Hi, a car plant wants a driverless tugger: a small tractor that follows magnetic tape and pulls parts carts from the store to the line. Call it 120 a year. A loaded cart is 1,000 kg on a level floor and can take 620 N at the hitch to get moving. Nothing rides on the tugger itself. It should run at 0.75 m/s or better, take tape bends of 1.2 m radius and cross dips and humps of 10 mm. The floor is sealed concrete and often dusty. The tape (30 or 50 mm wide) and the radio tags are already down.

The carts stay as they are. Each has a towing eye of 20 mm round bar with a 35 mm hole, centred 190 mm above the floor, and a 24 V, 1 A release line. If a cart snags, the hitch has to take 2 kN. Keep the tugger within 1,800 mm long, 750 wide, 1,200 high and 350 kg. It's rated 24 V and 900 W, motors and controls together, with two hours' running between charges. It must stop for people as ISO 3691-4 asks, and a nudge into a rack at 0.3 m/s with a full cart behind mustn't bend it. When it dies, two people must be able to push it clear without tools. Keep the electrics locked away from line staff, but give them a touchscreen they can use standing up.

It's a mid-priced machine, so spend where it earns its keep. We're a steel fabrication and machine shop. There's no money for dedicated tooling at this volume, and our weldments come out a millimetre or so off, so nothing should rely on a perfect frame.

---

## Pulling 620 N with a light machine

I plan to start at 0.3 m/s². That costs the tugger itself about 110 N: 285 kg × 0.3 = 85 N, and some 25 N of rolling drag. The tyres must therefore push 730 N. The mass budget is 250 kg, but a tally of the pieces could reach 285 kg, so I use that for loads.

Polyurethane on a hall floor grips at 0.3 to 0.5. At 0.4 the drive tyres need 730 / 0.4 = 1,825 N on them, about two thirds of the machine's weight, and it must stay there over 10 mm ripples.

| Choice | Taken | Alternative | Why it loses |
|---|---|---|---|
| Drive | two driven wheels on a swivelling bogie | one driven, steered wheel | needs 58 N m in one hub and a steering motor |
| Grip | sprung trailing arm | the same arm, leading | pull takes 186 N off the tyres, which then need a grip of 0.50 |
| Motors | side by side, 72 mm from the axle | in line, back to back | 2 × 198 mm between the wheels; the bogie's turning circle grows from 430 to 610 mm and the machine to about 1,790 mm |
| Rear | fixed wheels | casters | nothing there would hold the tail against the cart's side pull |

The arm hinges 65 mm above the floor, 255 mm ahead of the bogie's centre. Two springs press on it 350 mm behind the hinge. Each has 12 coils of 4.5 mm wire, 49 mm outside, and a rate of 81,500 × 4.5⁴ / (8 × 44.5³ × 12) = 3.95 N/mm. Squeezed from 230 to 115 mm, each gives 454 N.

At rest the tyres carry 2 × 454 × 350/255 = 1,246 N, plus about 390 N of the drive unit's weight. A pull of 730 N adds 730 × 65/255 = 186 N. The grip needed is then 0.40.

## Two motors between two wheels

Each wheel has a 60 mm, 400 W servo motor with brake and encoder, a 10:1 planetary gearbox and an 18 to 54 tooth spur pair, 30:1 in all. One motor lies ahead of the axle and one behind, so both halves use the same pieces. A 198 mm motor train fits between side plates 208 mm apart.

| Axis | Needs | Has |
|---|---|---|
| Drive wheel | 730 × 0.08 / 2 = 29 N m | 1.27 × 30 × 0.9 = 34 N m rated, 90 peak |
| Gearbox at peak | 90 / 3 = 30 N m | 60 N m peak |
| Swivel | a few N m of seal and cable drag (estimate) | 2 × 0.3 × 818 N × 0.1775 m = 87 N m on a dusty floor, by driving the wheels apart |
| Suspension | 10 mm | about 16 mm either way |
| Rocker | uneven floor under the two tyres | ±4°, or 25 mm across the 355 mm track |

The rocker hangs both wheels on a fore-and-aft pivot at axle height, so they share their load. The swivel runs on two 32008 taper roller bearings. Steering hard against a stop puts 0.6 × 820 × 355/85 = 2.05 kN on a steel sleeve.

## Holding the tail

The hitch is 765 mm behind the bogie's centre and the rear axle 542 mm, so the rear wheels must hold 765/542 = 1.41 times the cart's side pull. The two 30 kg batteries therefore lie low, one between them and one just ahead. A full start with the drawbar at 35° still asks 620 × sin 35° × 1.41 = 500 N of side grip, on wheels that carry about 880 N (estimate). Full starts are for the straight. In bends the controller keeps to 0.3 m/s.

## Meeting carts, racks and people

The hitch is a clevis with jaws 45 mm apart, flared lips and a vee that brings the eye under a 25 mm drop pin. At 2 kN the pin sees 2,000 × 53/4 / 1,534 = 17 MPa.

A nudge at 0.3 m/s carries ½ × 1,285 × 0.3² = 58 J. If the force rises evenly over 20 mm of rubber, it peaks near 6 kN. The 3 mm bumper wall and two 60 mm deep ribs form a channel. Over 529 mm it sees about 135 MPa in plain bending, at the cable hole. But rubber 20 mm thick gives only some 10 mm (estimate). That means 11.6 kN and 260 MPa, and S235 yields at 235.

A laser scanner guards the way ahead, through a slit 260 to 291 mm above the floor. From 0.84 m/s a halt at 0.4 m/s² takes 0.88 m, inside a 1.3 m field. With a free-rolling cart that asks 1,285 × 0.4 / 1,505 = 0.34 of grip, so on dust at 0.3 the halt relies on the cart's own drag.

## A locked cabinet, and cables that twist

The cabinet is 560 × 700 mm with its roof at 830 mm. Above its upright front, a panel sloping at 17.5° carries the touchscreen in a locked door. A second locked door lies below, in the front. A fan blows in through a filter.

Eight bogie cables rise through the swivel post's 32 mm bore. Each hangs free for at least 500 mm, so 90° of swivel twists it by no more than 180° a metre. Split frames take all cables through the deck with their plugs on.

Motors, gearboxes, drives, drive tyres, rear wheels, casters, bearings, batteries, scanner, safety relay, sensors and switchgear are bought.

## Making 120 a year from imperfect weldments

| Pieces | Material | Process | What it asks |
|---|---|---|---|
| Frame, bumper, bogie plates | S235 | laser, bend or roll, weld; tubes and rails sawn | tabs in slots; fits machined after welding |
| Swing arm, hitch | S355 | laser, bend, weld; hinge sleeve turned | bores finished after welding |
| Cabinet, deck, blue band | DC01, 2 to 3 mm | laser, bend or roll | few seams |
| Axles, post, housing | C45 | turned, critical seats ground | round shapes |
| Wheel gears, pinions, hitch pin | 42CrMo4 | turned, gears hobbed, hardened | run-out for the hob |
| Hubs, gear cases | 6061-T6 | turned; milled | one set-up for the fits |
| Lid, backplate, sensor brackets | 5052-H32 | laser | flat, or one bend |
| Springs | spring steel | coiled, peened | tested to 5% |
| Tag spacer; angle pinion | acetal; brass | laser; turned, hobbed | |
| Controller board | FR4 | board line | keyed sockets |

Shim packs at the hinge (3 mm) and rocker (2 mm) take up weld error. The band stands 2.5 mm clear of the chassis for the same reason.

## Building and reaching it

Each drive half is built on its side plate. The halves are joined, hung under the swivel and jacked into the chassis with the springs. The chassis is strapped down for this, because the springs push with 908 N. Bumper, scanner and hitch are already on it. The outer wheels follow, then deck and batteries, the wired cabinet, held by six M8 screws from below, and the battery lid.

Four screws free the battery lid. The gear case is trapped between gear and tyre, so changing its seal means taking the wheel off. I accept that for a narrow bogie.

## Against the brief

| Target | Verdict |
|---|---|
| 1,000 kg cart, 620 N | motors met (850 N rated against 730). Grip has no margin on a clean, flat floor at 0.4: springs 5% weak already ask for 0.41. Missed on dust at 0.3, where the tyres slip at about 530 N, so a cart that needs the full 620 N stays put |
| 0.75 m/s | met, 0.84 |
| 1.2 m bends | bogie needs 27° of its 90°; tracking to be tested. Restarting a stiff cart in a bend can slide the tail |
| 10 mm dips and humps | travel met for one at a time, about 16 mm either way. A full start in a dip needs 0.44 of grip; on a hump it just unloads the casters (estimate) |
| 1,800 × 750 × 1,200 mm | met: 1,606 × 664 (both casters turned out) × 1,060 |
| 350 kg | 250 planned, 285 at most by tally; to be weighed |
| Cart's eye and release line | met in size and rating; the socket is to be matched to the carts' plugs |
| Hitch 2 kN | pin met by calculation; whole hitch to be tested |
| Nudge at 0.3 m/s | missed by estimate, as the bumper wall yields; to be tested |
| 24 V, 900 W | met as a rating: 2 × 400 W at the motor shafts and about 98 W of controls (estimate). With losses the motors can draw 42 A × 24 V = 1,008 W |
| Two hours | 2.4 kWh nominal; to be tested |
| Tape and tags | guide sensors 30 mm and tag reader 80 mm above the floor; to be tested |
| Pushed clear without tools | down to 18 V a selector frees the brakes; the push is to be tested. Missed with a flatter battery, which must first be fed through the charge socket |
| ISO 3691-4 | missed: a foot or a person lying below the scan plane is not detected until the bumper touches. Stopping distance on dust to be tested |
| Locked electrics | met for the cabinet; missed for the batteries, whose lid is screwed down, not locked |
| Touchscreen used standing | its centre is only about 755 mm up; to be tested |
| Mid price | not costed |
| Weldments a millimetre off | shims, gaps and machining after welding; to be tested |

Other weak spots: the casters keep only about 100 N at a full start (estimate). The rubber strip gives only some 10 mm (estimate), but at a grip of 0.4 the train needs about 100 mm to stop from 0.3 m/s, so it only backs up the scanner. The 4 mm side walls beside the springs' pressure plate need a load test.

## Next steps

The model that follows has none of these changes yet; all six hold up its release.

1. Scanner: mount it lower, its beam just above the bumper, to meet a lying body and the shin above a foot.
2. Grip: add 60 kg of ballast over the bogie, with stronger springs to put it on the tyres, and start at 0.1 m/s². A start then asks (620 + 30 + 35) / (1,636 + 589 + 175) = 0.29 and a halt 0.26. The machine may reach 345 kg, and the swivel stop and side walls must be checked again.
3. Bumper: make the rubber 40 mm thick.
4. Battery lid: fit a key lock, clear of the poles.
5. Brake release: give it a small reserve battery of its own.
6. Bends: the mass limit leaves no ballast for the tail. Cap the pull at what the rear wheels hold, and ask the buyer what a cart takes to restart there.

design.py (build123d, millimetres) builds the pieces and their assembly, and ends with product, the parts list, where each made piece names the folder of its shop programs. Its other words: bodies: what moves as one, the first standing still; joins: how the copies of a body hold; joints: a tree, each at 0 in the pose drawn; stops: copies that meet at the end of a range; loops: pins that close a linkage; couples: gears, screws, belts and cables; rolls: how it runs on the floor; springs: their two ends; cables: drawn only; order: each copy with the way it comes from, and how far; show: about six seconds of the product at work; along: threaded on before the wire is fixed; bends: pressed aside as the other moves; carries: the load of its use; yearly: how many are made in a year; spec: the ratings, loads, sizes and flows of such a product; drives: what moves each axis; tolerances: datums, sizes and fits that matter, by piece. Part 1 of 5:

FILE: design.py
"""Tape-guided tugger AGV. x runs across it (+x is its left side), y from the front wall to the rear; it travels toward -y."""

from functools import cache
from math import acos, asin, atan2, cos, degrees, hypot, pi, radians, sin, sqrt, tan

from build123d import *


# Chassis
WIDTH, LENGTH, DECK_Z = 590, 1250, 330
BAND_Z, BAND_T, BAND_GAP, DECK_T = 232, 2, 2.5, 3  # the gap takes up the tolerances of both weldments
BAND_SCREW_Z, BAND_SCREW_TURN = 313, 20  # on each corner, so many degrees round from the end wall
BAND_HOLE, BAND_PAD = 7, (12, 20)
SKIRT_Z, TUB_T, TUB_R = 35, 4, 18
TUB_FRONT = BAND_T + BAND_GAP
TUB_X, TUB_REAR, TUB_TOP = WIDTH / 2 - TUB_FRONT, LENGTH - TUB_FRONT, DECK_Z - DECK_T
TUB_IN = TUB_X - TUB_T
FRONT_Y, FRONT_ARCH_R, FRONT_ARCH_Z = 249, 118, 83
REAR_Y, REAR_ARCH_R, REAR_ARCH_Z = 1087, 130, 88
LIP_T, LIP_W = 3, 14
PLATE_T, THICK_T = 10, 12
RAIL_W, RAIL_T, RAIL_L = 50, 8, 1200
TUBE, TUBE_T, TUBE_YS = 40, 3, (60, 290, 1207)
BOLT_X, CABINET_BOLT_YS, LID_SCREW_YS = 257, (120, 350, 560), (750, 1150)
WELL_X, WELL_Y0, WELL_Y1 = 230, 60, 675  # opening in the cabinet's floor, which the deck closes
HATCH_X, HATCH_Y0, HATCH_Y1 = 200, 720, 1195  # opening over the lift nut and the batteries
LID_T, LID_Y = 3, 707
LID_SLOT, LID_SLOT_PITCH, LID_SLOTS = (26, 6), 12, 13  # 19 cm2 for the charging gas, where IEC 62485 asks 13; the rear cross tube under them keeps drips and tools off the poles
BULKHEAD_Y, BULKHEAD_T = 798, 6
PORT_D, PORT_Z, POWER_PORT_X, SIDE_PORT_X = 50, 283, 40, 185  # cable ways in the bulkhead
SOCKET_X, SOCKET_Z, SOCKET_D, SOCKET_IN, SOCKET_OUT, SOCKET_ROOM = 100, 105, 30, 25, 18, 56

# Cable entries in the deck, on the cut-out of a 24-pole industrial connector, and the diameters of their cables
ENTRY_X, ENTRY_Y, ENTRY, ENTRY_CUT, ENTRY_SCREWS, ENTRY_PITCH, ENTRY_ROW = 140, 517, (147, 58, 17), (112, 36), (130, 32), 11, 9
POWER_LEADS = {"brake right": 4, "brake left": 4, "encoder right": 6, "motor right": 11, "motor left": 11, "plus": 9, "encoder left": 6, "minus": 9, "charge": 12}
SIGNAL_LEADS = {"cart": 6, "bumper": 5, "protective field": 6, "scanner": 4, "tag reader": 5, "limit left": 4, "limit right": 4, "angle": 5, "guide front": 5, "guide rear": 5}

# Outer wheels
CASTER_X, CASTER_D, CASTER_RIM, CASTER_W, CASTER_H, CASTER_TRAIL = 200, 180, 160, 50, 215, 40
CASTER_PLATE, CASTER_HOLES, CASTER_T, CASTER_HUB, CASTER_RACE = (140, 110), (105, 80), 4, 58, 86  # EN 12532 top plate
CASTER_BED_W = 130
REAR_X, REAR_D, REAR_W, REAR_HUB, REAR_RIM, REAR_BORE = 225, 200, 50, 60, 178, 20
FORK_Z, FORK_PLATE, FORK_HOLES, FORK_TOP_T = 225, (94, 140), (70, 110), 8
FORK_T, FORK_W, FORK_END_R = 6, 80, 24  # the legs are welded 0.5 wider than the hub and the axle's nut draws them in
AXLE_HEAD_D, AXLE_HEAD_H, AXLE_FLATS, AXLE_SHANK, AXLE_L, AXLE_THREAD = 32, 6, 27, 71, 97, 16
PAD_L = 160

# Suspension: a trailing arm, so that the pull presses the tyres down
BOGIE_Y, ARM_L, HINGE_Z, SWING = 545, 255, 65, 3.5
HINGE_Y = BOGIE_Y - ARM_L
HINGE_BUSH, ROCKER_BUSH = (20, 23, 21.5, 30), (16, 18, 12, 24)  # ISO 3547 flanged bushes: bore, outside, length, flange
HINGE_SHIM, ROCKER_SHIM, END_PLAY = (28, 20, 3), (22, 16, 2), 0.1  # DIN 988: outside, bore, nominal pack; each pack is made up to suit its fork as welded, and leaves this play
SHAFT_D, SLEEVE_D, SLEEVE_L, ARM_X, ARM_R = HINGE_BUSH[0], 32, 84, 32, 25
HANGER_X = SLEEVE_L / 2 + (HINGE_BUSH[1] - SHAFT_D) / 2 + END_PLAY + HINGE_SHIM[2]
HANGER_R, HANGER_FORE, HANGER_TAB, GRUB_L, GRUB_SEAT, GRUB_SEAT_W = 24, 80, 30, 16, 17, 6.5
SHAFT_L = 2 * (HANGER_X + THICK_T)
SWING_Z, SWING_TONGUE, SWING_WIDE, SWING_TAIL = 178, 40, 115, 22
SWING_TOP = SWING_Z + THICK_T
SPRING_X, SPRING_Y, SPRING_D, SPRING_WIRE, SPRING_COILS = 60, 95, 49, 4.5, 12
SPRING_FITTED, SPRING_FREE = 115, 230  # the preload gives the tyres their grip, and leaves the casters loaded at full pull
PRESSURE_Z, PRESSURE_W = SWING_TOP + SPRING_FITTED, 100
GUIDE_D, GUIDE_TIP, GUIDE_L, GUIDE_FLOOR = 36, 28, 46, 11
LIFT_Y, LIFT_L, LIFT_SLOT, LIFT_NUT_D, LIFT_LUG_Z, LIFT_LUG_W = 200, 120, (44, 18), 26, 234, 64  # the slot's width takes up the weldment's tolerance

# Swivel
BOGIE_Z, BOGIE_X, BOGIE_L, SWIVEL = 136, 60, 300, 90
BOGIE_TOP = BOGIE_Z + PLATE_T
POST_BORE, POST_SPIGOT, POST_SPIGOT_L, POST_FLANGE, POST_FLANGE_T, POST_PCD = 32, 45, 6, 96, 12, 76
SEAL_D, SEAL_OD, SEAL_W = 50, 72, 8  # DIN 3760
TAPER_D, TAPER_OD, TAPER_W, TAPER_CUP = 40, 68, 19, 14.5  # 32008
HOUSING_D, HOUSING_FLANGE, HOUSING_FLANGE_T, HOUSING_PCD, HOUSING_RIB, HOUSING_RIB_D = 84, 120, 10, 102, 10, 61
POST_SHOULDER = SWING_Z - BOGIE_TOP
POST_SEAT = POST_SHOULDER + 2 * TAPER_W + HOUSING_RIB
POST_L, POST_PITCH, POST_RELIEF = POST_SEAT + 15, 1.5, 3
HOUSING_L = 2 * TAPER_W + HOUSING_RIB - 1.5
DUST_T = 4
ANGLE_MODULE, DISC_TEETH, ANGLE_TEETH, DISC_T = 1.5, 84, 28, 6
ANGLE_Y = -ANGLE_MODULE * (DISC_TEETH + ANGLE_TEETH) / 2
ANGLE_W, ANGLE_HUB, ANGLE_L, ANGLE_BORE, ANGLE_SCREW_Z = 8, 18, 18, 6, 13
ANGLE_Z, ENCODER_PILOT, ENCODER_EARS, ENCODER_H = 157, 20, 50, 35
LIMIT_L, LIMIT_TOP = 50, 226  # the switches look 2 mm down on the stop screw
STOP_R, STOP_D, STOP_L, STOP_POST_D, STOP_POST_H, LIMIT_AT = 85, 16, 20, 20, 20, 85
STOP_POST_AT = SWIVEL + 2 * degrees(asin((STOP_D + STOP_POST_D) / 4 / STOP_R))

# Rocker: both wheels hang on a fore-and-aft pivot at axle height and share their load
ROCK, BEAM_Y, BEAM_T, BEAM_H, BEAM_SCREWS, HORN_X, HORN_W = 4, 115, 20, 50, 32, 56, 12
THRUST_W, THRUST_DEEP = 30, 0.5  # milled across each beam, for the shims and the pin's shoulder
THRUST_Y = BEAM_Y + BEAM_T / 2 - THRUST_DEEP
ROCKER_LUG_Y = THRUST_Y + ROCKER_SHIM[2] + END_PLAY + (ROCKER_BUSH[1] - ROCKER_BUSH[0]) / 2
ROCKER_LUG_W, ROCKER_LUG_R, ROCKER_TAB, ROCKER_PIN_L = 56, 22, (30, 6), 20

# Drive, one half; the other is the same turned about the swivel axis
TRACK, TYRE_D, TYRE_W, TYRE_BORE, TYRE_BAND = 355, 160, 45, 130, 138
AXLE_Z = TYRE_D / 2
MODULE, GEAR_TEETH, PINION_TEETH, BACKLASH, GEARBOX_RATIO = 2, 54, 18, 0.1, 10
CENTRES = MODULE * (GEAR_TEETH + PINION_TEETH) / 2
CHEEK_X = 104
CHEEK_OUT = CHEEK_X + PLATE_T
MOTOR, MOTOR_PILOT, MOTOR_PCD, MOTOR_SHAFT = 60, 50, 70, 14  # 60 mm servo flange
GEARBOX_L, STATOR_L, BRAKE_L, ENCODER_L, MOTOR_FLANGE, ENCODER_PLUG = 77, 65, 30, 26, 7, 12
PINION_AT, PINION_L, PINION_W, PINION_HUB, KEY, KEY_L, KEY_SUNK = 5, 26, 18, 30, 5, 20, 3  # DIN 6885 key
PINION_WASHER_T = 2.5
GEAR_X, GEAR_W, GEAR_BORE, GEAR_PCD, DOWEL_D, DOWEL_L = 118, 16, 50, 66, 6, 16
BEARING_D, BEARING_OD, BEARING_W, SPACER_L = 25, 47, 12, 18  # 6005
HUB_NECK, HUB_LIP, HUB_LIP_T, HUB_BORE, HUB_SEAT = 80, 136, 3, 41, 34
CAP_T, CAP_PCD = 3, 100
HUB_L = (TRACK + TYRE_W) / 2 - GEAR_X
BEARING_SPAN = 2 * BEARING_W + SPACER_L
BORE_GROOVE, SHAFT_GROOVE = (49.5, 1.85), (23.9, 1.3)  # DIN 472 and DIN 471
STUB_D, STUB_FLANGE, STUB_PCD = 32, 64, 50
STUB_SHOULDER = GEAR_X + HUB_SEAT - CHEEK_X
STUB_L = STUB_SHOULDER + BEARING_SPAN + 4
CASE_R, CASE_NOSE, CASE_T, CASE_CORNER, CASE_DEEP = 62, 104, 35, 14, 22.5
GEAR_ROOM, PINION_ROOM, WASHER_ROOM, WASHER_DEEP, NECK_ROOM, CASE_SEAL, CASE_SEAL_W, NIPPLE_AT = 117, 46, 30, 29, 84, 100, 10, 14  # DIN 3760 seal
SEAL_SEAT = CASE_DEEP + CASE_SEAL_W + 0.5
CASE_SCREWS, CASE_DOWELS = [(x, s * y) for x, y in ((48, 48), (-58, 42)) for s in (1, -1)], [(-78, 32), (36, -54)]
DOWEL_SLOT_L, DOWEL_LINE = 8, (Vector(CASE_DOWELS[1]) - Vector(CASE_DOWELS[0])).normalized()  # the cheek takes the case's first dowel in a slot that points at the second
MOTOR_PLUG, MOTOR_PLUG_AT, BRAKE_PLUG = (20, 18, 22), (-11, -27), (10, 12, 14)
SENSOR_Y, SENSOR_Z, SENSOR, SENSOR_SCREWS, SENSOR_LEAD_X = 162, 45, (180, 30, 30), 104, 35
BRACKET_T, BRACKET_W, BRACKET_REACH, BRACKET_SCREWS = 4, 120, 54, ((-42, -122), (42, -122))
TAG_Y, TAG_Z, TAG, TAG_H, TAG_SPACER_T, TAG_SHELF_T, TAG_SCREWS = 85, 80, 80, 30, 10, 6, 56

# Bumper
BUMPER_X, BUMPER_Y, BUMPER_R, BUMPER_Z, BUMPER_H = 300, -225, 90, 38, 96
RUBBER_T, CARRIER_T, CARRIER_BACK_T, COVER_T, COVER_GAP = 20, 3, 8, 3, 0.5
CARRIER_X, CARRIER_Y, CARRIER_R, CARRIER_H = BUMPER_X - RUBBER_T, BUMPER_Y + RUBBER_T, BUMPER_R - RUBBER_T, BUMPER_H - COVER_T
BUMPER_BOLT_XS, BUMPER_BOLT_Z, BUMPER_LEAD_Z, LEAD_PORT = (90, 230), 85, 108, 16
RUBBER_SCREW_XS, RUBBER_SCREW_Y = (-170, -60, 60, 170), -105
RIB_ZS, RIB_FRONT, RIB_SIDE, RIB_R = (70, 96), 60, 25, 40  # two ribs make the wall a channel that bears 7 kN in the middle
TAB, TAB_T = 30, 8
COVER_SCREWS = [(s * x, y) for x, y in ((192, CARRIER_Y + CARRIER_T + TAB / 2), (CARRIER_X - CARRIER_T - TAB / 2, TUB_FRONT - CARRIER_BACK_T - TAB / 2)) for s in (1, -1)]
STRAP_Y, STRAP_W, STRAP_T, STRAP_TAB, STRAP_SCREWS = -58, 50, 3, (56, 32, 6), 26

# Scanner
DRUM_R, DRUM_Y, DRUM_Z, DRUM_T, DRUM_GAP = 88, -89, 151, 3, 25
SLIT_Z0, SLIT_Z1, SLIT_ANGLE, NOTCH_Z, NOTCH_ANGLE = 260, 291, 130, 195, 15
SHELF_T, SHELF_NECK, SHELF_TOP, SHELF_SCREW_X, SHELF_SCREW_ZS, SCANNER_LEAD_Z = 6, 68, 230, 18, (180, 216), 198
LUG_T, LUG_W, LUG_IN, LUG_X = 6, 30, 60, 71
SCANNER, SCANNER_H, SCANNER_Y, SCANNER_Z = (102, 106, 95), 152, -92, 167
SCANNER_PANEL, SCANNER_PANEL_AT, SCANNER_LED_AT, SCANNER_CAP_AT = (16, 36), (22, 50), (7, 65), (0, 52)  # across, and above its foot
SCANNER_TONGUE, SCANNER_CAP_D = (10, 20), 12
CRADLE_T, CRADLE_L, CRADLE_H, CRADLE_SCREWS, CRADLE_PIVOT, CRADLE_SLOT = 3, 70, 90, 50, 35, 75
CRADLE_PLAY = 0.35  # at each side of the scanner, for coat and bends; its screws draw the legs in

# Batteries
BATTERY, BATTERY_YS, POLE_X, POLE_Y, POLE_D, POLE_H = (330, 172, 215), (910, 1084), 135, 46, 17, 23
GRIP_X, GRIP, GRIP_T = 156, (12, 120, 36), 6  # a carrying handle at each end of the lid
TRAY_X, TRAY_Z, TRAY_T, TRAY_DRAIN = 173, 48, 4, 20
ROD_YS, ROD_L, CLAMP_W, CLAMP_T = (818, 1176), 250, 130, 6
CLAMP_Z = TRAY_Z + TRAY_T + BATTERY[2]
PLUG_Y, PLUG, PLUG_SCREWS, FUSE_Y, FUSE, FUSE_SCREWS, EAR_T = 905, (47, 52, 21), 24, 1080, (84, 36, 26), 104, 3

# Hitch
HITCH_Y, HITCH_Z, HITCH_GAP, HITCH_PLATE, HITCH_BOLTS = 1310, 190, 45, (2 * TRAY_X, 80), (290, 40)
JAW_W, JAW_T, JAW_FLAT, JAW_BEND, JAW_FLARE, JAW_LIP, JAW_R = 100, 8, 25, 12, 25, 45, 20
JAW_REACH = HITCH_Y - TUB_REAR - THICK_T
VEE_T, VEE_R, VEE_WING, VEE_FLOOR = 20, 40, 20, 45  # from the pin to the faces, the wings and the floor of the stop
PIN_D, PIN_HOLE, PIN_L, PIN_HEAD, PIN_HEAD_H, CLIP_D, CLIP_HOLE = 25, 25.5, 82, 34, 50, 4, 4.5
HANDLE_D, HANDLE_L, HANDLE_AT, LANYARD_AT, LANYARD_HOLE = 10, 100, 38, (38, -36), 6
CLIP_AT = 2 * JAW_T + HITCH_GAP + CLIP_HOLE / 2 + 0.5  # room for the clevis's weld tolerance
DRAWBAR_D, DRAWBAR_L, EYE_BORE, EYE_T, HITCH_TILT = 24, 250, 35, 20, 10

# Cabinet
CAB_X, CAB_FRONT, CAB_REAR, CAB_R, CAB_T, FLOOR_T = 280, 5, 705, 30, 2, 3
ROOF_Z, BROW_Z, SLOPE = 830, 686, 17.5
RIDGE_Y = CAB_FRONT + (ROOF_Z - BROW_Z) / tan(radians(SLOPE))
DOOR_W, DOOR_GAP, DOOR_DEEP = 481, 3, 17
FRONT_DOOR_H, FRONT_DOOR_Z, TOP_DOOR_H, TOP_DOOR_UP = 285, 512, 386, 228
FRAME_DEEP, FRAME_LIP, PIVOT_IN, PIVOT_DEEP, CAM_W = 30.2, 12, 13, 8, 16  # the lock's cam grips at FRAME_DEEP
PIVOT_X, PIVOT_PAD, PIVOT_HOLE = PIVOT_IN - DOOR_W / 2, (20, 11, 6), 5.1
GASKET_IN, DOOR_RIB_X = 34, PIVOT_X + 23  # on the hinge side the gasket runs inboard of the pivots, under a rib that lifts off it as the door opens
DOOR_OPEN, STAY_L, STAY_STROKE, STAY_ARM, STAY_IN = 100, 290, 110, 70, 19  # the stay ends the door's swing
STAY_TAB, STAY_HOLE, STAY_PIN_L, STAY_EYE_T = (24, 32, 6), 22, 12, 6
STAY_DEEP, STAY_FOOT_W = 165, 80  # the stay has 60 of lever on the shut door: 9 N m against the top door's 7.7
LOCK_X, LOCK_D, LOCK_FLATS, LOCK_L = 219, 19, 16, 30
FRONT_LOCK_Y, FRONT_KNOB_Y, TOP_LOCK_Y, TOP_KNOB_Y = -18, 39, -61, 33
KNOB_D, KNOB_H, GASKET_T = 22, 28, 15.5
BEZEL, SCREEN_CUT, SCREEN_DEEP, DISPLAY = (208, 178, 6), (192, 138), 34, (166, 128)  # cut-out of a 7 inch panel
BUTTON_PITCH, BUTTON_Y, BEACON_Y, BUTTON_HOLE = 132, 520, 605, 22.3  # IEC 60947-5-1 holes
BUTTON_XS = [BUTTON_PITCH * (k - 1.5) for k in range(4)]
BEZEL_D, BEZEL_H, OPERATOR_D, BUTTON_TRAVEL, CONTACT_DEEP, MUSHROOM_D, MUSHROOM_H = 29.5, 11, 22.5, 4, 47, 40, 33
ANTENNA_AT, ANTENNA_H, ANTENNA_THREAD, ANTENNA_FOOT = (40, 650), 200, 12, (48, 5, 22, 20)  # the foot's diameter and height at its rim and at its top
BLANK_AT, BLANK_HOLE, BLANK_HEAD = (87, 650), 10, (14, 5)
LIGHT_D, LIGHT_POLE, LIGHT_BASE, LIGHT_TIER, LIGHT_CAP, LIGHT_FLUTES = 50, 38, 26, 51, 13, 16
LIGHT_TAPER = (36, 14)  # the base narrows to this diameter, over this height
LIGHT_TOP, LIGHT_SCREW = LIGHT_POLE + LIGHT_BASE + 3 * LIGHT_TIER + LIGHT_CAP, 200
FAN_AT, FAN, FAN_T, FAN_GUARD_T, FAN_HOLES, ISOLATOR_AT, ISOLATOR_DEEP = (-120, 772), 92, 25, 1.5, 82.5, (150, 772), 50
RELEASE_AT = (-25, 772)  # the brake release, between fan and isolator
OUTLET_AT, FILTER, FILTER_T, FILTER_BASE = (120, 410), 96, 10, 2  # the fan blows in, and keeps the cabinet above the pressure outside

# Backplate
PANEL, PANEL_T, PANEL_Z, PANEL_OFF, PANEL_STUDS = (450, 380), 4, 535, 20, (404, 350)
PANEL_Y = CAB_REAR - CAB_T - PANEL_OFF - PANEL_T
DRIVE_ATS, DRIVE, DRIVE_SCREWS = ((145, -85), (40, -85)), (90, 126, 40), 140
DRIVE_SOCKETS, PLUG_H = {"motor": (-25, 0), "encoder": (0, -30), "power": (25, 40), "bus": (-25, 40), "safety": (25, 0), "speed": (0, 40), "logic": (-25, -40)}, 8
CONTACTOR_ATS, CONTACTOR_SCREWS, BLOCK_AT, BLOCK_SCREWS = ((172, 125), (96, 125)), 60, (92, 42), 116
DIN_AT, DIN_L, DIN_SCREWS = (-87, 105), 270, 250  # EN 60715 rail, 35 x 7.5
MODULES = {"monitor": (-209, 22.5, 90, 100), "relay": (-175, 45, 90, 100), "radio": (-133, 30, 90, 75), "terminals": (-96, 36, 60, 50), "converter": (-54, 40, 90, 100), "fuses": (0, 54, 80, 65)}  # x, width, height, depth
CONTACTOR, BLOCK, STUD_L = (46, 46, 63), (100, 30, 35), 35
BOARD_AT, BOARD, BOARD_T, BOARD_OFF, BOARD_HOLES = (-112, -90), (190, 100), 1.6, 10, (88, 88)
BOARD_ROWS = (("safety relay", "start", "reset", "mode", "key", "stack light", "sounder", "fan", "radio", "supply"),
              ("cart", "screen", "tag reader", "limit left", "limit right", "angle", "guide front", "guide rear", "drive right", "drive left"))
BOARD_SOCKETS = {name: (17.5 * (k - 4.5), y) for row, y in zip(BOARD_ROWS, (33, -33)) for k, name in enumerate(row)} | {"scanner": (-75, 5)}

CLEAR = {3: 3.4, 4: 4.5, 5: 5.5, 6: 6.6, 8: 9, 10: 11, 12: 13.5}
PITCH = {3: 0.5, 4: 0.7, 5: 0.8, 6: 1, 8: 1.25, 10: 1.5, 12: 1.75}
HEAD_SINK = {5: (10, 5.5), 6: (11, 6.5), 8: (15, 8.5)}
WELD_NUT = {5: (7, 0.7, 10, 4), 8: (10.5, 0.9, 14, 6.5)}  # DIN 929: the hole for its collar, the collar's height, flats, height
SLIP, PRESS, SEAT_FIT, LEAD_IN, TAB_PLAY = 0.03, 0.09, 0.02, 0.5, 0.4
EDGE_BREAK = 0.3  # large blanks are brushed, and the break is drawn where a hand meets them; small ones are tumbled
X, Y, Z = Vector(1, 0, 0), Vector(0, 1, 0), Vector(0, 0, 1)
UP, DOWN = (Align.CENTER, Align.CENTER, Align.MIN), (Align.CENTER, Align.CENTER, Align.MAX)
CUT = Mode.SUBTRACT


# Features

def at(origin, z=Z, x=None):
    """A place whose z axis points along z."""
    return Location(Plane(origin, x or (Y if abs(z.X) > 0.9 else X), z))


def grid(a, b):
    return [(i * a / 2, j * b / 2) for j in (-1, 1) for i in (-1, 1)]


def ring(d, count, start=0):
    return [(d / 2 * cos(radians(start + 360 * k / count)), d / 2 * sin(radians(start + 360 * k / count))) for k in range(count)]


def on(z, points):
    return [(x, y, z) for x, y in points]


def disc(d, z0, z1, mode=Mode.ADD, centre=(0, 0)):
    with Locations((*centre, z0)):
        Cylinder(d / 2, z1 - z0, align=UP, mode=mode)


def block(a, b, z0, z1, mode=Mode.ADD, centre=(0, 0), r=0):
    with BuildSketch(Plane((*centre, z0)), mode=Mode.PRIVATE) as outline:
        RectangleRounded(a, b, r) if r else Rectangle(a, b)
    extrude(outline.sketch, amount=z1 - z0, dir=Z, mode=mode)


def drill(places, d, depth):
    """Holes that go down from their places."""
    with Locations(*places):
        Cylinder(d / 2, depth, align=DOWN, mode=CUT)


def tap_blind(places, d, depth):
    """Blind threads, with the tap drill three pitches deeper."""
    drill(places, d, depth)
    drill(places, d - PITCH[d], depth + 3 * PITCH[d])


def counterbore(places, d, depth):
    drill(places, CLEAR[d], depth)
    drill(places, *HEAD_SINK[d])


def countersink(places, d, depth):
    """For ISO 10642 screws."""
    drill(places, CLEAR[d], depth)
    with Locations(*places):
        Cone(d / 2, 1.12 * d, 0.62 * d, align=DOWN, mode=CUT)


def lead_in(part, rims, size=LEAD_IN):
    """Chamfers the round edges given as (diameter, z)."""
    circles = part.edges().filter_by(GeomType.CIRCLE)
    chamfer([e for e in circles if any(abs(2 * e.radius - d) < 0.2 and abs(e.arc_center.Z - z) < 0.01 for d, z in rims)], size)


def break_edges(part, t, size, seam=lambda middle: False):
    """Chamfers the cut edges of a sheet t thick on both faces, but for round holes and the seams named. Size 0 leaves it as the laser does."""
    skin = [e for f in part.faces() if 2 * f.area > t * sum(e.length for e in f.edges()) for e in f.edges()]
    if size:
        chamfer([e for e in skin if skin.count(e) == 1 and not e.is_closed and not seam(e @ 0.5)], size)


def hexagon(flats, z0, z1, mode=Mode.ADD):
    with BuildSketch(Plane.XY.offset(z0), mode=Mode.PRIVATE) as outline:
        RegularPolygon(flats / 2, 6, major_radius=False)
    extrude(outline.sketch, amount=z1 - z0, dir=Z, mode=mode)


def polygon(corners, r=0, plane=Plane.XY):
    with BuildSketch(plane) as shape:
        with BuildLine():
            Polyline(*corners, close=True)
        make_face()
        if r:
            fillet(shape.vertices(), r)
    return shape.sketch


def sector(r, middle, half, z):
    return polygon([(0, 0), *[(3 * r * cos(radians(middle + half * k / 3)), 3 * r * sin(radians(middle + half * k / 3))) for k in range(-3, 4)]], plane=Plane.XY.offset(z))


def flange(middle, outward, width, height, t):
    """A wall bent up, inside radius t, from the edge of a plate that lies on z = 0."""
    with BuildPart() as wall:
        with BuildSketch(Plane.YZ):
            with Locations((0, 2 * t)):
                Circle(2 * t)
                Circle(t, mode=CUT)
                Rectangle(2 * t, 2 * t, align=(Align.MIN, Align.MAX), mode=Mode.INTERSECT)
            with Locations((t, 2 * t)):
                Rectangle(t, height - 2 * t, align=Align.MIN)
        extrude(amount=width / 2, both=True)
    return wall.part.moved(at(middle, Z, outward.cross(Z)))


def pan(a, b, height, t):
    """A plate with all four edges bent up, a x b outside."""
    with BuildPart() as part:
        block(a - 4 * t, b - 4 * t, 0, t)
        for s in (1, -1):
            add(flange((s * (a / 2 - 2 * t), 0), X * s, b - 4 * t, height, t))
            add(flange((0, s * (b / 2 - 2 * t)), Y * s, a - 4 * t, height, t))
    return part.part


def hoop(x, y0, y1, r, t, z, keep):
    """The plan of a wall round a rounded rectangle, as far as it lies in keep = (x0, y0, x1, y1)."""
    with BuildSketch(Plane.XY.offset(z)) as plan:
        with Locations((0, (y0 + y1) / 2)):
            RectangleRounded(2 * x, y1 - y0, r)
            RectangleRounded(2 * (x - t), y1 - y0 - 2 * t, r - t, mode=CUT)
        with Locations(keep[:2]):
            Rectangle(keep[2] - keep[0], keep[3] - keep[1], align=Align.MIN, mode=Mode.INTERSECT)
    return plan.sketch


def nose(x, y0, y1, r, plane=Plane.XY):
    """A rectangle from y0 to y1 whose corners at y0 are round."""
    with BuildSketch(plane) as plan:
        with Locations((0, (y0 + y1) / 2)):
            Rectangle(2 * x, abs(y1 - y0))
        fillet([v for v in plan.vertices() if abs(v.Y - y0) < 0.01], r)
    return plan.sketch


def arch(r, centre_z, plane):
    with BuildSketch(plane) as opening:
        with Locations((0, centre_z)):
            Circle(r)
            Rectangle(2 * r, 2 * r, align=(Align.CENTER, Align.MAX))
        with Locations((0, SKIRT_Z)):
            Rectangle(4 * r, 4 * r, align=(Align.CENTER, Align.MAX), mode=CUT)
    return opening.sketch


def teeth(module, count, z=0):
    """A spur gear's outline, 20 degrees, with a tooth on +x."""
    pitch = module * count / 2
    base, tip, root = pitch * cos(radians(20)), pitch + module, pitch - 1.25 * module
    involute = lambda r: tan(acos(base / max(r, base))) - acos(base / max(r, base))
    half = lambda r: (pi * module / 2 - BACKLASH) / (2 * pitch) + involute(pitch) - involute(r)
    foot, blend = root + 0.42 * module, 0.35 * module / root
    arcs = [[(tip, -half(tip)), (tip, 0), (tip, half(tip))], [(root, half(foot) + blend), (root, pi / count), (root, 2 * pi / count - half(foot) - blend)]]
    for s in (-1, 1):
        arcs.append([(root, s * (half(foot) + blend)), (root + 0.125 * module, s * (half(foot) + 0.3 * blend)), (foot, s * half(foot))])
        arcs += [[(r, s * half(r)) for r in radii] for radii in ((foot, pitch - 0.4 * module, pitch), (pitch, pitch + module / 2, tip))]
    turns = [2 * pi * k / count for k in range(count)]
    outline = Face(Wire([Edge.make_three_point_arc(*[(r * cos(a + turn), r * sin(a + turn), z) for r, a in arc]) for turn in turns for arc in arcs]))
    return outline if outline.normal_at().Z > 0 else -outline


def plate(a, b, t, holes=(), r=0, edge=0):
    """A flat rectangle on z = 0 with through holes, given as (diameter, points)."""
    with BuildPart() as part:
        block(a, b, 0, t, r=r)
        break_edges(part, t, edge)
        for d, points in holes:
            drill(on(t, points), d, t)
    return part.part


def bush(d, bore, length, edge=0):
    with BuildPart() as part:
        disc(d, 0, length)
        disc(bore, 0, length, CUT)
        if edge:
            chamfer(part.edges().filter_by(GeomType.CIRCLE), edge)
    return part.part


# Chassis

def corner_screws(side, r):
    """The band's screws on the front and the rear corner of one side, at radius r."""
    ways = [Vector(side * sin(radians(BAND_SCREW_TURN)), end * cos(radians(BAND_SCREW_TURN)), 0) for end in (-1, 1)]
    return [at(Vector(side * (TUB_X - TUB_R), y, BAND_SCREW_Z) + way * r, way, Z) for y, way in zip((TUB_FRONT + TUB_R, TUB_REAR - TUB_R), ways)]


def make_chassis_left(edge=EDGE_BREAK):
    with BuildPart() as half:
        extrude(hoop(TUB_X, TUB_FRONT, TUB_REAR, TUB_R, TUB_T, SKIRT_Z, (0, 0, WIDTH, LENGTH)), amount=TUB_TOP - SKIRT_Z)
        for y, r, z in ((FRONT_Y, FRONT_ARCH_R, FRONT_ARCH_Z), (REAR_Y, REAR_ARCH_R, REAR_ARCH_Z)):
            extrude(arch(r, z, Plane(at((TUB_IN, y, 0), X))), amount=TUB_T, dir=X, mode=CUT)
        break_edges(half, TUB_T, edge, lambda middle: middle.X < TUB_T)
        front = lambda points: [at((x, TUB_FRONT, z), -Y) for x, z in points]
        rear = lambda points: [at((x, TUB_REAR, z), Y) for x, z in points]
        drill(front((x, BUMPER_BOLT_Z) for x in BUMPER_BOLT_XS), CLEAR[8], TUB_T)
        drill(front((SHELF_SCREW_X, z) for z in SHELF_SCREW_ZS), CLEAR[6], TUB_T)
        drill(front([(0, BUMPER_LEAD_Z), (0, SCANNER_LEAD_Z)]), LEAD_PORT, TUB_T)
        drill(rear((x, HITCH_Z + z) for x, z in grid(*HITCH_BOLTS) if x > 0), CLEAR[12], TUB_T)
        drill(rear([(SOCKET_X, SOCKET_Z)]), SOCKET_D + 0.5, TUB_T)
        drill(corner_screws(1, TUB_R + 1), 5, TUB_T + 2)
    return half.part


def make_chassis_right(edge=EDGE_BREAK):
    with BuildPart() as half:
        add(mirror(make_chassis_left(edge), Plane.YZ, mode=Mode.PRIVATE))
    return half.part


def arch_lip(r, centre_z):
    with BuildPart() as lip:
        extrude(arch(r + LIP_T, centre_z, Plane.XY), amount=LIP_W, dir=Z)
        extrude(arch(r, centre_z, Plane.XY), amount=LIP_W, dir=Z, mode=CUT)
    return lip.part


def make_front_lip():
    return arch_lip(FRONT_ARCH_R, FRONT_ARCH_Z)


def make_rear_lip():
    return arch_lip(REAR_ARCH_R, REAR_ARCH_Z)


def make_caster_bed():
    with BuildPart() as bed:
        add(plate(2 * TUB_IN, CASTER_BED_W, PLATE_T, [(10, [(s * CASTER_X + x, y) for s in (1, -1) for x, y in grid(*CASTER_HOLES)])]))
        for s in (1, -1):  # slots that locate the hangers
            block(THICK_T + TAB_PLAY, HANGER_TAB + TAB_PLAY, 0, PLATE_T, CUT, (s * (HANGER_X + THICK_T / 2), HINGE_Y - FRONT_Y))
    return bed.part


def make_hinge_hanger():
    """The hinge's axis is its z. Its shoulders bear under the caster bed, and its tab passes through to the cross tube."""
    r, tab, bed, tube = HANGER_R, HANGER_TAB / 2, CASTER_H - HINGE_Z, TUB_TOP - RAIL_T - TUBE - HINGE_Z
    with BuildPart() as hanger:
        with BuildSketch() as outline:
            add(polygon([(-r, -r), (r, -r), (r, bed), (tab, bed), (tab, tube), (-tab, tube), (-tab, bed), (-HANGER_FORE, bed), (-HANGER_FORE, bed - r), (-r, r)]))
            fillet(outline.vertices().group_by(Axis.Y)[0], r - 6)
        extrude(amount=THICK_T, dir=Z)
        disc(SHAFT_D, 0, THICK_T, CUT)
        drill([at((0, -r, THICK_T / 2), -Y)], 6, r)
    return hanger.part


PORT_XS = (POWER_PORT_X, SIDE_PORT_X, -SIDE_PORT_X)


def make_bulkhead(edge=EDGE_BREAK):
    """Stands across the chassis; its y is the height above the floor."""
    top = TUB_TOP - RAIL_T
    with BuildPart() as wall:
        block(2 * TUB_IN, top - SKIRT_Z, 0, BULKHEAD_T, centre=(0, (top + SKIRT_Z) / 2))
        drill([(x, PORT_Z, BULKHEAD_T) for x in PORT_XS], PORT_D, BULKHEAD_T)
        for s in (1, -1):  # windows that lighten it
            block(60, 140, 0, BULKHEAD_T, CUT, (s * 228, 150), r=20)
        break_edges(wall, BULKHEAD_T, edge, lambda middle: abs(middle.X) > TUB_IN - BULKHEAD_T)
    return wall.part


def make_pressure_plate():
    return plate(2 * TUB_IN, PRESSURE_W, PLATE_T, [(8, ring(2 * SPRING_X, 2))])


def make_lift_lug():
    with BuildPart() as lug:
        extrude(nose(LIFT_LUG_W / 2, -LIFT_LUG_W / 2, BULKHEAD_Y - BOGIE_Y - LIFT_Y, 20), amount=PLATE_T, dir=Z)
        with BuildSketch():
            SlotOverall(*LIFT_SLOT, rotation=90)
        extrude(amount=PLATE_T, mode=CUT)
    return lug.part


TRAY_L = TUB_REAR - TUB_T - BULKHEAD_Y - BULKHEAD_T
TRAY_Y = BULKHEAD_Y + BULKHEAD_T + TRAY_L / 2


def make_battery_tray(edge=EDGE_BREAK):
    with BuildPart() as tray:
        add(plate(2 * (TRAY_X - 2 * TRAY_T), TRAY_L, TRAY_T, [(8, [(0, y - TRAY_Y) for y in ROD_YS]), (TRAY_DRAIN, grid(200, 250))]))
        for s in (1, -1):
            add(flange((s * (TRAY_X - 2 * TRAY_T), 0), X * s, TRAY_L, FORK_Z + PLATE_T - TRAY_Z, TRAY_T))
        break_edges(tray, TRAY_T, edge)
        if edge:
            lead_in(tray, [(TRAY_DRAIN, 0), (TRAY_DRAIN, TRAY_T)], edge)
    return tray.part


def make_wheel_pad():
    return plate(TUB_IN - TRAY_X, PAD_L, PLATE_T, [(10, [(REAR_X - (TUB_IN + TRAY_X) / 2 + x, y) for x, y in grid(*FORK_HOLES)])])


def make_hitch_backing():
    """Closes the tray's end behind the rear axle, welded to its floor and both its sides."""
    with BuildPart() as backing:
        extrude(nose(TRAY_X - TRAY_T, TRAY_Z + TRAY_T - HITCH_Z, HITCH_PLATE[1] / 2, 10), amount=THICK_T, dir=Z)
        drill(on(THICK_T, grid(*HITCH_BOLTS)), 12, THICK_T)
        drill([(s * SOCKET_X, SOCKET_Z - HITCH_Z, THICK_T) for s in (1, -1)], SOCKET_ROOM, THICK_T)
    return backing.part


def make_cross_tube():
    with BuildPart() as tube:
        block(TUBE, TUBE, -TUB_IN, TUB_IN, r=2 * TUBE_T)
        block(TUBE - 2 * TUBE_T, TUBE - 2 * TUBE_T, -TUB_IN, TUB_IN, CUT, r=TUBE_T)
        drill([at((0, -TUBE / 2, 0), -Y)], 7, TUBE_T)  # vent for welding
    return tube.part


RAIL_X = TUB_IN - RAIL_W / 2


def make_top_rail():  # the right one is the same bar turned over
    return plate(RAIL_W, RAIL_L, RAIL_T, [(d, [(BOLT_X - RAIL_X, y - LENGTH / 2) for y in ys]) for d, ys in ((CLEAR[8], CABINET_BOLT_YS), (4, LID_SCREW_YS))])


TAG_SHELF_L = TAG_Y + TAG / 2 - TUB_FRONT - TUB_T


def make_tag_shelf():
    with BuildPart() as shelf:
        extrude(nose(TAG / 2, TAG / 2, TAG / 2 - TAG_SHELF_L, 6), amount=TAG_SHELF_T, dir=Z)
        drill(on(TAG_SHELF_T, ring(TAG_SCREWS, 2)), 4, TAG_SHELF_T)
    return shelf.part


def make_tag_spacer():  # keeps the reader away from steel
    return plate(TAG, TAG, TAG_SPACER_T, [(CLEAR[4], ring(TAG_SCREWS, 2))], r=6)


def make_band_half(edge=EDGE_BREAK):  # welded to the deck from outside and dressed flush
    with BuildPart() as half:
        extrude(hoop(WIDTH / 2, 0, LENGTH, TUB_R + TUB_FRONT, BAND_T, BAND_Z, (0, 0, WIDTH, LENGTH)), amount=DECK_Z - BAND_Z)
        break_edges(half, BAND_T, edge, lambda middle: middle.X < BAND_T)
        drill(corner_screws(1, TUB_R + TUB_FRONT + 1), BAND_HOLE, BAND_T + 2)
    return half.part


def deck_bolts(ys):
    return [(s * BOLT_X, y) for s in (1, -1) for y in ys]


ENTRY_ATS = [(s * ENTRY_X, ENTRY_Y) for s in (1, -1)]
ENTRY_HOLES = [(x + dx, y + dy) for x, y in ENTRY_ATS for dx, dy in grid(*ENTRY_SCREWS)]


def make_deck():
    with BuildPart() as deck:
        block(WIDTH - 2 * BAND_T, LENGTH - 2 * BAND_T, 0, DECK_T, centre=(0, LENGTH / 2), r=TUB_R + BAND_GAP)
        block(2 * HATCH_X, HATCH_Y1 - HATCH_Y0, 0, DECK_T, CUT, (0, (HATCH_Y0 + HATCH_Y1) / 2), r=10)
        block(LID_SLOTS * LID_SLOT_PITCH, TUBE, 0, DECK_T, CUT, (0, TUBE_YS[2]), r=5)  # under the lid's vent
        for xy in ENTRY_ATS:
            block(*ENTRY_CUT, 0, DECK_T, CUT, xy, r=2)
        drill(on(DECK_T, ENTRY_HOLES), WELD_NUT[5][0], DECK_T)
        drill(on(DECK_T, deck_bolts(CABINET_BOLT_YS)), CLEAR[12], DECK_T)  # wide, so that the deck finds its own place
        drill(on(DECK_T, deck_bolts(LID_SCREW_YS)), CLEAR[8], DECK_T)
    return deck.part


def make_battery_lid(edge=EDGE_BREAK):
    with BuildPart() as lid:
        extrude(nose(WIDTH / 2, LENGTH, LID_Y, TUB_R + TUB_FRONT), amount=LID_T, dir=Z)
        countersink(on(LID_T, deck_bolts(LID_SCREW_YS)), 4, LID_T)
        with BuildSketch():
            with Locations((0, TUBE_YS[2])):
                with GridLocations(LID_SLOT_PITCH, 0, LID_SLOTS, 1):
                    SlotOverall(*LID_SLOT, rotation=90)
        extrude(amount=LID_T, mode=CUT)
        break_edges(lid, LID_T, edge)
    return lid.part


CLAMP_Y = sum(ROD_YS) / 2
PLUG_HOLES = [(POWER_PORT_X, PLUG_Y + (PLUG[1] + s * PLUG_SCREWS) / 2) for s in (-1, 1)]
FUSE_HOLES = [(0, FUSE_Y + s * FUSE_SCREWS / 2) for s in (-1, 1)]


def make_battery_clamp():
    return plate(CLAMP_W, ROD_YS[1] - ROD_YS[0] + 20, CLAMP_T,
                 [(CLEAR[8], [(0, y - CLAMP_Y) for y in ROD_YS]), *[(d, [(x, y - CLAMP_Y) for x, y in holes]) for d, holes in ((4, PLUG_HOLES), (5, FUSE_HOLES))]], r=10)


# Rear wheels and hitch

FORK_H = FORK_Z - FORK_TOP_T - REAR_D / 2


def make_fork_top():
    return plate(*FORK_PLATE, FORK_TOP_T, [(CLEAR[10], grid(*FORK_HOLES))], r=8)


def eye_plate(width, reach, r, t, hole):
    """A plate that narrows from a straight edge at y = reach to a round end about its hole."""
    slant = atan2(reach, width / 2) - acos(r / hypot(reach, width / 2))
    x, y = r * cos(slant), r * sin(slant)
    with BuildPart() as part:
        with BuildSketch():
            with BuildLine():
                Polyline((x, y), (width / 2, reach), (-width / 2, reach), (-x, y))
                ThreePointArc((-x, y), (0, -r), (x, y))
            make_face()
        extrude(amount=t, dir=Z)
        disc(hole, 0, t, CUT)
    return part.part


def make_fork_leg():
    return eye_plate(FORK_W, FORK_H, FORK_END_R, FORK_T, REAR_BORE + 0.5)


AXLE_RELIEF = 3


def make_rear_axle():
    with BuildPart() as axle:
        disc(AXLE_HEAD_D, -AXLE_HEAD_H, 0)
        disc(REAR_BORE - 0.05, 0, AXLE_SHANK)
        disc(AXLE_THREAD - 2.4, AXLE_SHANK, AXLE_SHANK + AXLE_RELIEF)
        disc(AXLE_THREAD, AXLE_SHANK + AXLE_RELIEF, AXLE_L)  # M16 x 1.5
        lead_in(axle, [(AXLE_HEAD_D, -AXLE_HEAD_H), (REAR_BORE, AXLE_SHANK), (AXLE_THREAD, AXLE_L)], 1)
        for s in (1, -1):  # spanner flats
            block(AXLE_HEAD_D, 10, -AXLE_HEAD_H, 0, CUT, (0, s * (AXLE_FLATS / 2 + 5)))
    return axle.part


def make_hitch_plate(edge=EDGE_BREAK):
    return plate(*HITCH_PLATE, THICK_T, [(CLEAR[12], grid(*HITCH_BOLTS))], r=10, edge=edge)


def make_hitch_jaw():
    """The pin's axis is its z, and the eye slides on z = 0. Its lip flares to lead the eye in."""
    centre, way = Vector(JAW_FLAT, JAW_T + JAW_BEND), X.rotate(Axis.Z, JAW_FLARE)
    bend = lambda r, angle: centre - Y.rotate(Axis.Z, angle) * r
    with BuildPart() as jaw:
        with BuildSketch(Plane.YZ):
            with BuildLine():
                for r in (JAW_BEND, JAW_BEND + JAW_T):
                    Line((-JAW_REACH, centre.Y - r), bend(r, 0))
                    ThreePointArc(bend(r, 0), bend(r, JAW_FLARE / 2), bend(r, JAW_FLARE))
                    Line(bend(r, JAW_FLARE), bend(r, JAW_FLARE) + way * JAW_LIP)
                Line((-JAW_REACH, 0), (-JAW_REACH, JAW_T))
                Line(*[bend(r, JAW_FLARE) + way * JAW_LIP for r in (JAW_BEND, JAW_BEND + JAW_T)])
            make_face()
        extrude(amount=JAW_W / 2, both=True)
        fillet(jaw.edges().filter_by(lambda edge: abs(edge.length - JAW_T) < 0.01 and edge.center().Y > JAW_LIP), JAW_R)
        disc(PIN_HOLE, 0, JAW_T, CUT)
        disc(LANYARD_HOLE, 0, JAW_T, CUT, LANYARD_AT)
    return jaw.part

def make_hitch_stop():  # its vee brings the eye under the pin
    side = [(VEE_R * sqrt(2) - VEE_FLOOR, -VEE_FLOOR), (VEE_R * sqrt(2) - VEE_WING, -VEE_WING), (JAW_W / 2, -VEE_WING), (JAW_W / 2, -JAW_REACH)]
    with BuildPart() as stop:
        extrude(polygon(side + [(-x, y) for x, y in side[::-1]]), amount=VEE_T, dir=Z)
    return stop.part


def make_hitch_pin():
    with BuildPart() as pin:
        disc(PIN_HEAD, -PIN_HEAD_H, 0)
        disc(PIN_D, 0, PIN_L)
        lead_in(pin, [(PIN_HEAD, -PIN_HEAD_H), (PIN_D, PIN_L)], 3)
        drill([at((PIN_D / 2, 0, CLIP_AT), X)], CLIP_HOLE, PIN_D)
        drill([at((PIN_HEAD / 2, 0, -HANDLE_AT), X)], HANDLE_D, PIN_HEAD)
    return pin.part


# Bumper and scanner guard

def rubber_screws(inset):
    z = BUMPER_Z + CARRIER_H / 2
    return [at((x, CARRIER_Y + inset, z), Y) for x in RUBBER_SCREW_XS] + [at((s * (CARRIER_X - inset), RUBBER_SCREW_Y, z), X * -s) for s in (1, -1)]


def make_bumper_wall(edge=EDGE_BREAK):
    with BuildPart() as wall:
        extrude(hoop(CARRIER_X, CARRIER_Y, LENGTH, CARRIER_R, CARRIER_T, BUMPER_Z, (-WIDTH, BUMPER_Y, WIDTH, TUB_FRONT)), amount=CARRIER_H)
        break_edges(wall, CARRIER_T, edge)
        drill(rubber_screws(CARRIER_T), CLEAR[5], CARRIER_T)
        drill([at((0, CARRIER_Y, BUMPER_LEAD_Z), -Y)], LEAD_PORT, CARRIER_T)
    return wall.part


def make_bumper_rib(edge=EDGE_BREAK):
    """Follows the wall's inside; its legs take a blow to the back plate, in line with the chassis's sides."""
    x, front, back = CARRIER_X - CARRIER_T, CARRIER_Y + CARRIER_T, TUB_FRONT - CARRIER_BACK_T
    with BuildPart() as rib:
        extrude(nose(x, front, back, CARRIER_R - CARRIER_T), amount=CARRIER_T, dir=Z)
        extrude(nose(x - RIB_SIDE, front + RIB_FRONT, back, RIB_R), amount=CARRIER_T, dir=Z, mode=CUT)
        break_edges(rib, CARRIER_T, edge)
    return rib.part


def make_bumper_back(edge=EDGE_BREAK):
    middle = BUMPER_Z + CARRIER_H / 2
    return plate(2 * (CARRIER_X - CARRIER_T), CARRIER_H, CARRIER_BACK_T,
                 [(8, [(s * x, BUMPER_BOLT_Z - middle) for s in (1, -1) for x in BUMPER_BOLT_XS]), (LEAD_PORT, [(0, BUMPER_LEAD_Z - middle)])], edge=edge)


def make_cover_tab():
    return plate(TAB, TAB, TAB_T, [(8, [(0, 0)])])


def make_strap_tab():
    return plate(*STRAP_TAB, [(5, ring(STRAP_SCREWS, 2))])


def make_bumper_cover():
    with BuildPart() as cover:
        extrude(nose(CARRIER_X, CARRIER_Y, TUB_FRONT - COVER_GAP, CARRIER_R), amount=COVER_T, dir=Z)
        drill(on(COVER_T, COVER_SCREWS), CLEAR[8], COVER_T)
    return cover.part


DRUM_H = DECK_Z - DRUM_T - DRUM_Z


def make_scanner_drum(edge=EDGE_BREAK):
    with BuildPart() as drum:
        disc(2 * DRUM_R, 0, DRUM_H)
        disc(2 * (DRUM_R - DRUM_T), 0, DRUM_H, CUT)
        extrude(sector(DRUM_R, 90, DRUM_GAP, 0), amount=DRUM_H, dir=Z, mode=CUT)  # open toward the chassis
        extrude(sector(DRUM_R, -90, SLIT_ANGLE, SLIT_Z0 - DRUM_Z), amount=SLIT_Z1 - SLIT_Z0, dir=Z, mode=CUT)  # the beam sweeps through here
        extrude(sector(DRUM_R, -90, NOTCH_ANGLE, NOTCH_Z - DRUM_Z), amount=SLIT_Z0 - NOTCH_Z, dir=Z, mode=CUT)  # shows the scanner's display
        break_edges(drum, DRUM_T, edge)
    return drum.part


def make_drum_lid():
    with BuildPart() as lid:
        disc(2 * DRUM_R, 0, DRUM_T)
    return lid.part


def make_drum_lug():
    with BuildPart() as lug:
        with BuildSketch():
            Circle(DRUM_R - DRUM_T)
            with Locations((LUG_IN, 0)):
                Rectangle(DRUM_R, LUG_W, align=(Align.MIN, Align.CENTER), mode=Mode.INTERSECT)
        extrude(amount=LUG_T)
        drill([(LUG_X, 0, LUG_T)], 5, LUG_T)
    return lug.part


def make_scanner_shelf():
    back = TUB_FRONT - DRUM_Y
    with BuildPart() as shelf:
        with BuildSketch():
            Circle(DRUM_R - DRUM_T - 0.5)
            Rectangle(SHELF_NECK, back, align=(Align.CENTER, Align.MIN))
            with Locations((0, back - 2 * SHELF_T)):
                Rectangle(2 * DRUM_R, DRUM_R, align=(Align.CENTER, Align.MIN), mode=CUT)
        extrude(amount=SHELF_T)
        add(flange((0, back - 2 * SHELF_T), Y, SHELF_NECK, SHELF_TOP - DRUM_Z, SHELF_T))
        drill(on(SHELF_T, ring(2 * LUG_X, 2)), CLEAR[5], SHELF_T)
        drill(on(SHELF_T, [(x, SCANNER_Y - DRUM_Y) for x, _ in ring(CRADLE_SCREWS, 2)]), 5, SHELF_T)
        drill([at((s * SHELF_SCREW_X, back, z - DRUM_Z), Y) for s in (1, -1) for z in SHELF_SCREW_ZS], 6, SHELF_T)
        drill([at((0, back, SCANNER_LEAD_Z - DRUM_Z), Y)], LEAD_PORT, SHELF_T)
    return shelf.part


def make_scanner_cradle():
    inner = SCANNER[0] / 2 + CRADLE_PLAY
    with BuildPart() as cradle:
        add(plate(2 * (inner - CRADLE_T), CRADLE_L, CRADLE_T, [(CLEAR[5], ring(CRADLE_SCREWS, 2))]))
        for s in (1, -1):
            add(flange((s * (inner - CRADLE_T), 0), X * s, CRADLE_L, CRADLE_H, CRADLE_T))
        with BuildSketch(Plane.YZ):
            with Locations((0, CRADLE_PIVOT)):
                Circle(CLEAR[5] / 2)
            with Locations((0, CRADLE_SLOT)):
                SlotCenterToCenter(5, CLEAR[5])  # levels the beam
        extrude(amount=inner + CRADLE_T, both=True, mode=CUT)
    return cradle.part


# Suspension and swivel

def round_stop(angle):
    """A point on the stop sleeve's circle, so many degrees from straight behind."""
    return (-STOP_R * sin(radians(angle)), STOP_R * cos(radians(angle)))


SPRING_ATS = [(s * SPRING_X, SPRING_Y) for s in (1, -1)]
STOP_POST_ATS, LIMIT_ATS = ([round_stop(s * angle) for s in (1, -1)] for angle in (STOP_POST_AT, LIMIT_AT))
ENCODER_HOLES = [(x, ANGLE_Y) for x, _ in ring(ENCODER_EARS, 2)]


def make_swing_plate():
    side = [(SWING_TONGUE, -ARM_L - ARM_R - 10), (SWING_TONGUE, -ARM_L + ARM_R + 10), (SWING_WIDE, -40), (SWING_WIDE, 40), (SPRING_X + 30, SPRING_Y + 30), (SWING_TAIL, LIFT_Y + 18)]
    with BuildPart() as part:
        extrude(polygon(side + [(-x, y) for x, y in side[::-1]], 10), amount=THICK_T, dir=Z)
        disc(HOUSING_D, 0, THICK_T, CUT)
        lead_in(part, [(HOUSING_D, 0)])
        for d, points in ((CLEAR[8], ring(HOUSING_PCD, 6) + STOP_POST_ATS), (8, SPRING_ATS), (12, [(0, LIFT_Y), *LIMIT_ATS]), (4, ENCODER_HOLES), (ENCODER_PILOT, [(0, ANGLE_Y)])):
            drill(on(THICK_T, points), d, THICK_T)
    return part.part


def make_swing_arm():
    with BuildPart() as arm:
        extrude(nose(ARM_R, -ARM_R, SWING_Z - HINGE_Z, ARM_R - 5), amount=THICK_T, dir=Z)
        disc(SLEEVE_D + 0.3, 0, THICK_T, CUT)
    return arm.part


def make_hinge_sleeve():
    with BuildPart() as sleeve:
        disc(SLEEVE_D, -SLEEVE_L / 2, SLEEVE_L / 2)
        disc(HINGE_BUSH[1], -SLEEVE_L / 2, SLEEVE_L / 2, CUT)  # H7
        chamfer(sleeve.edges().filter_by(GeomType.CIRCLE), 1)
    return sleeve.part


GRUB_XS = [s * (HANGER_X + THICK_T / 2) for s in (1, -1)]


def make_cross_shaft():
    with BuildPart() as shaft:
        disc(SHAFT_D - SLIP, -SHAFT_L / 2, SHAFT_L / 2)  # f7
        chamfer(shaft.edges().filter_by(GeomType.CIRCLE), 1)
        for z in GRUB_XS:  # the grub screws seat in these grooves
            disc(SHAFT_D, z - GRUB_SEAT_W / 2, z + GRUB_SEAT_W / 2, CUT)
            disc(GRUB_SEAT, z - GRUB_SEAT_W / 2, z + GRUB_SEAT_W / 2)
    return shaft.part


def make_spring_guide():
    with BuildPart() as guide:
        disc(GUIDE_D, 0, GUIDE_FLOOR)
        with Locations((0, 0, GUIDE_FLOOR)):  # tapered, as the spring leans when the arm swings
            Cone(GUIDE_D / 2, GUIDE_TIP / 2, GUIDE_L - GUIDE_FLOOR, align=UP)
        disc(CLEAR[8], 0, GUIDE_L, CUT)
        disc(HEAD_SINK[8][0], GUIDE_FLOOR, GUIDE_L, CUT)
    return guide.part


def make_spring():
    return bush(SPRING_D, SPRING_D - 2 * SPRING_WIRE, SPRING_FITTED)


def make_swivel_housing():
    with BuildPart() as housing:
        disc(HOUSING_FLANGE, -HOUSING_FLANGE_T, 0)
        disc(HOUSING_D - SLIP, 0, HOUSING_L)
        disc(HOUSING_RIB_D, -HOUSING_FLANGE_T, HOUSING_L, CUT)
        disc(SEAL_OD, -HOUSING_FLANGE_T, SEAL_W + 0.5 - HOUSING_FLANGE_T, CUT)
        disc(TAPER_OD - SEAT_FIT, -HOUSING_FLANGE_T, TAPER_W, CUT)
        disc(TAPER_OD - SEAT_FIT, TAPER_W + HOUSING_RIB, HOUSING_L, CUT)
        lead_in(housing, [(HOUSING_FLANGE, -HOUSING_FLANGE_T), (HOUSING_FLANGE, 0), (SEAL_OD, -HOUSING_FLANGE_T), (TAPER_OD, SEAL_W + 0.5 - HOUSING_FLANGE_T), (HOUSING_D, HOUSING_L), (TAPER_OD, HOUSING_L)])
        drill(on(0, ring(HOUSING_PCD, 6)), 8, HOUSING_FLANGE_T)
        drill([at((0, -HOUSING_D / 2, TAPER_W + HOUSING_RIB / 2), -Y)], 6, HOUSING_D / 2)  # grease way
    return housing.part
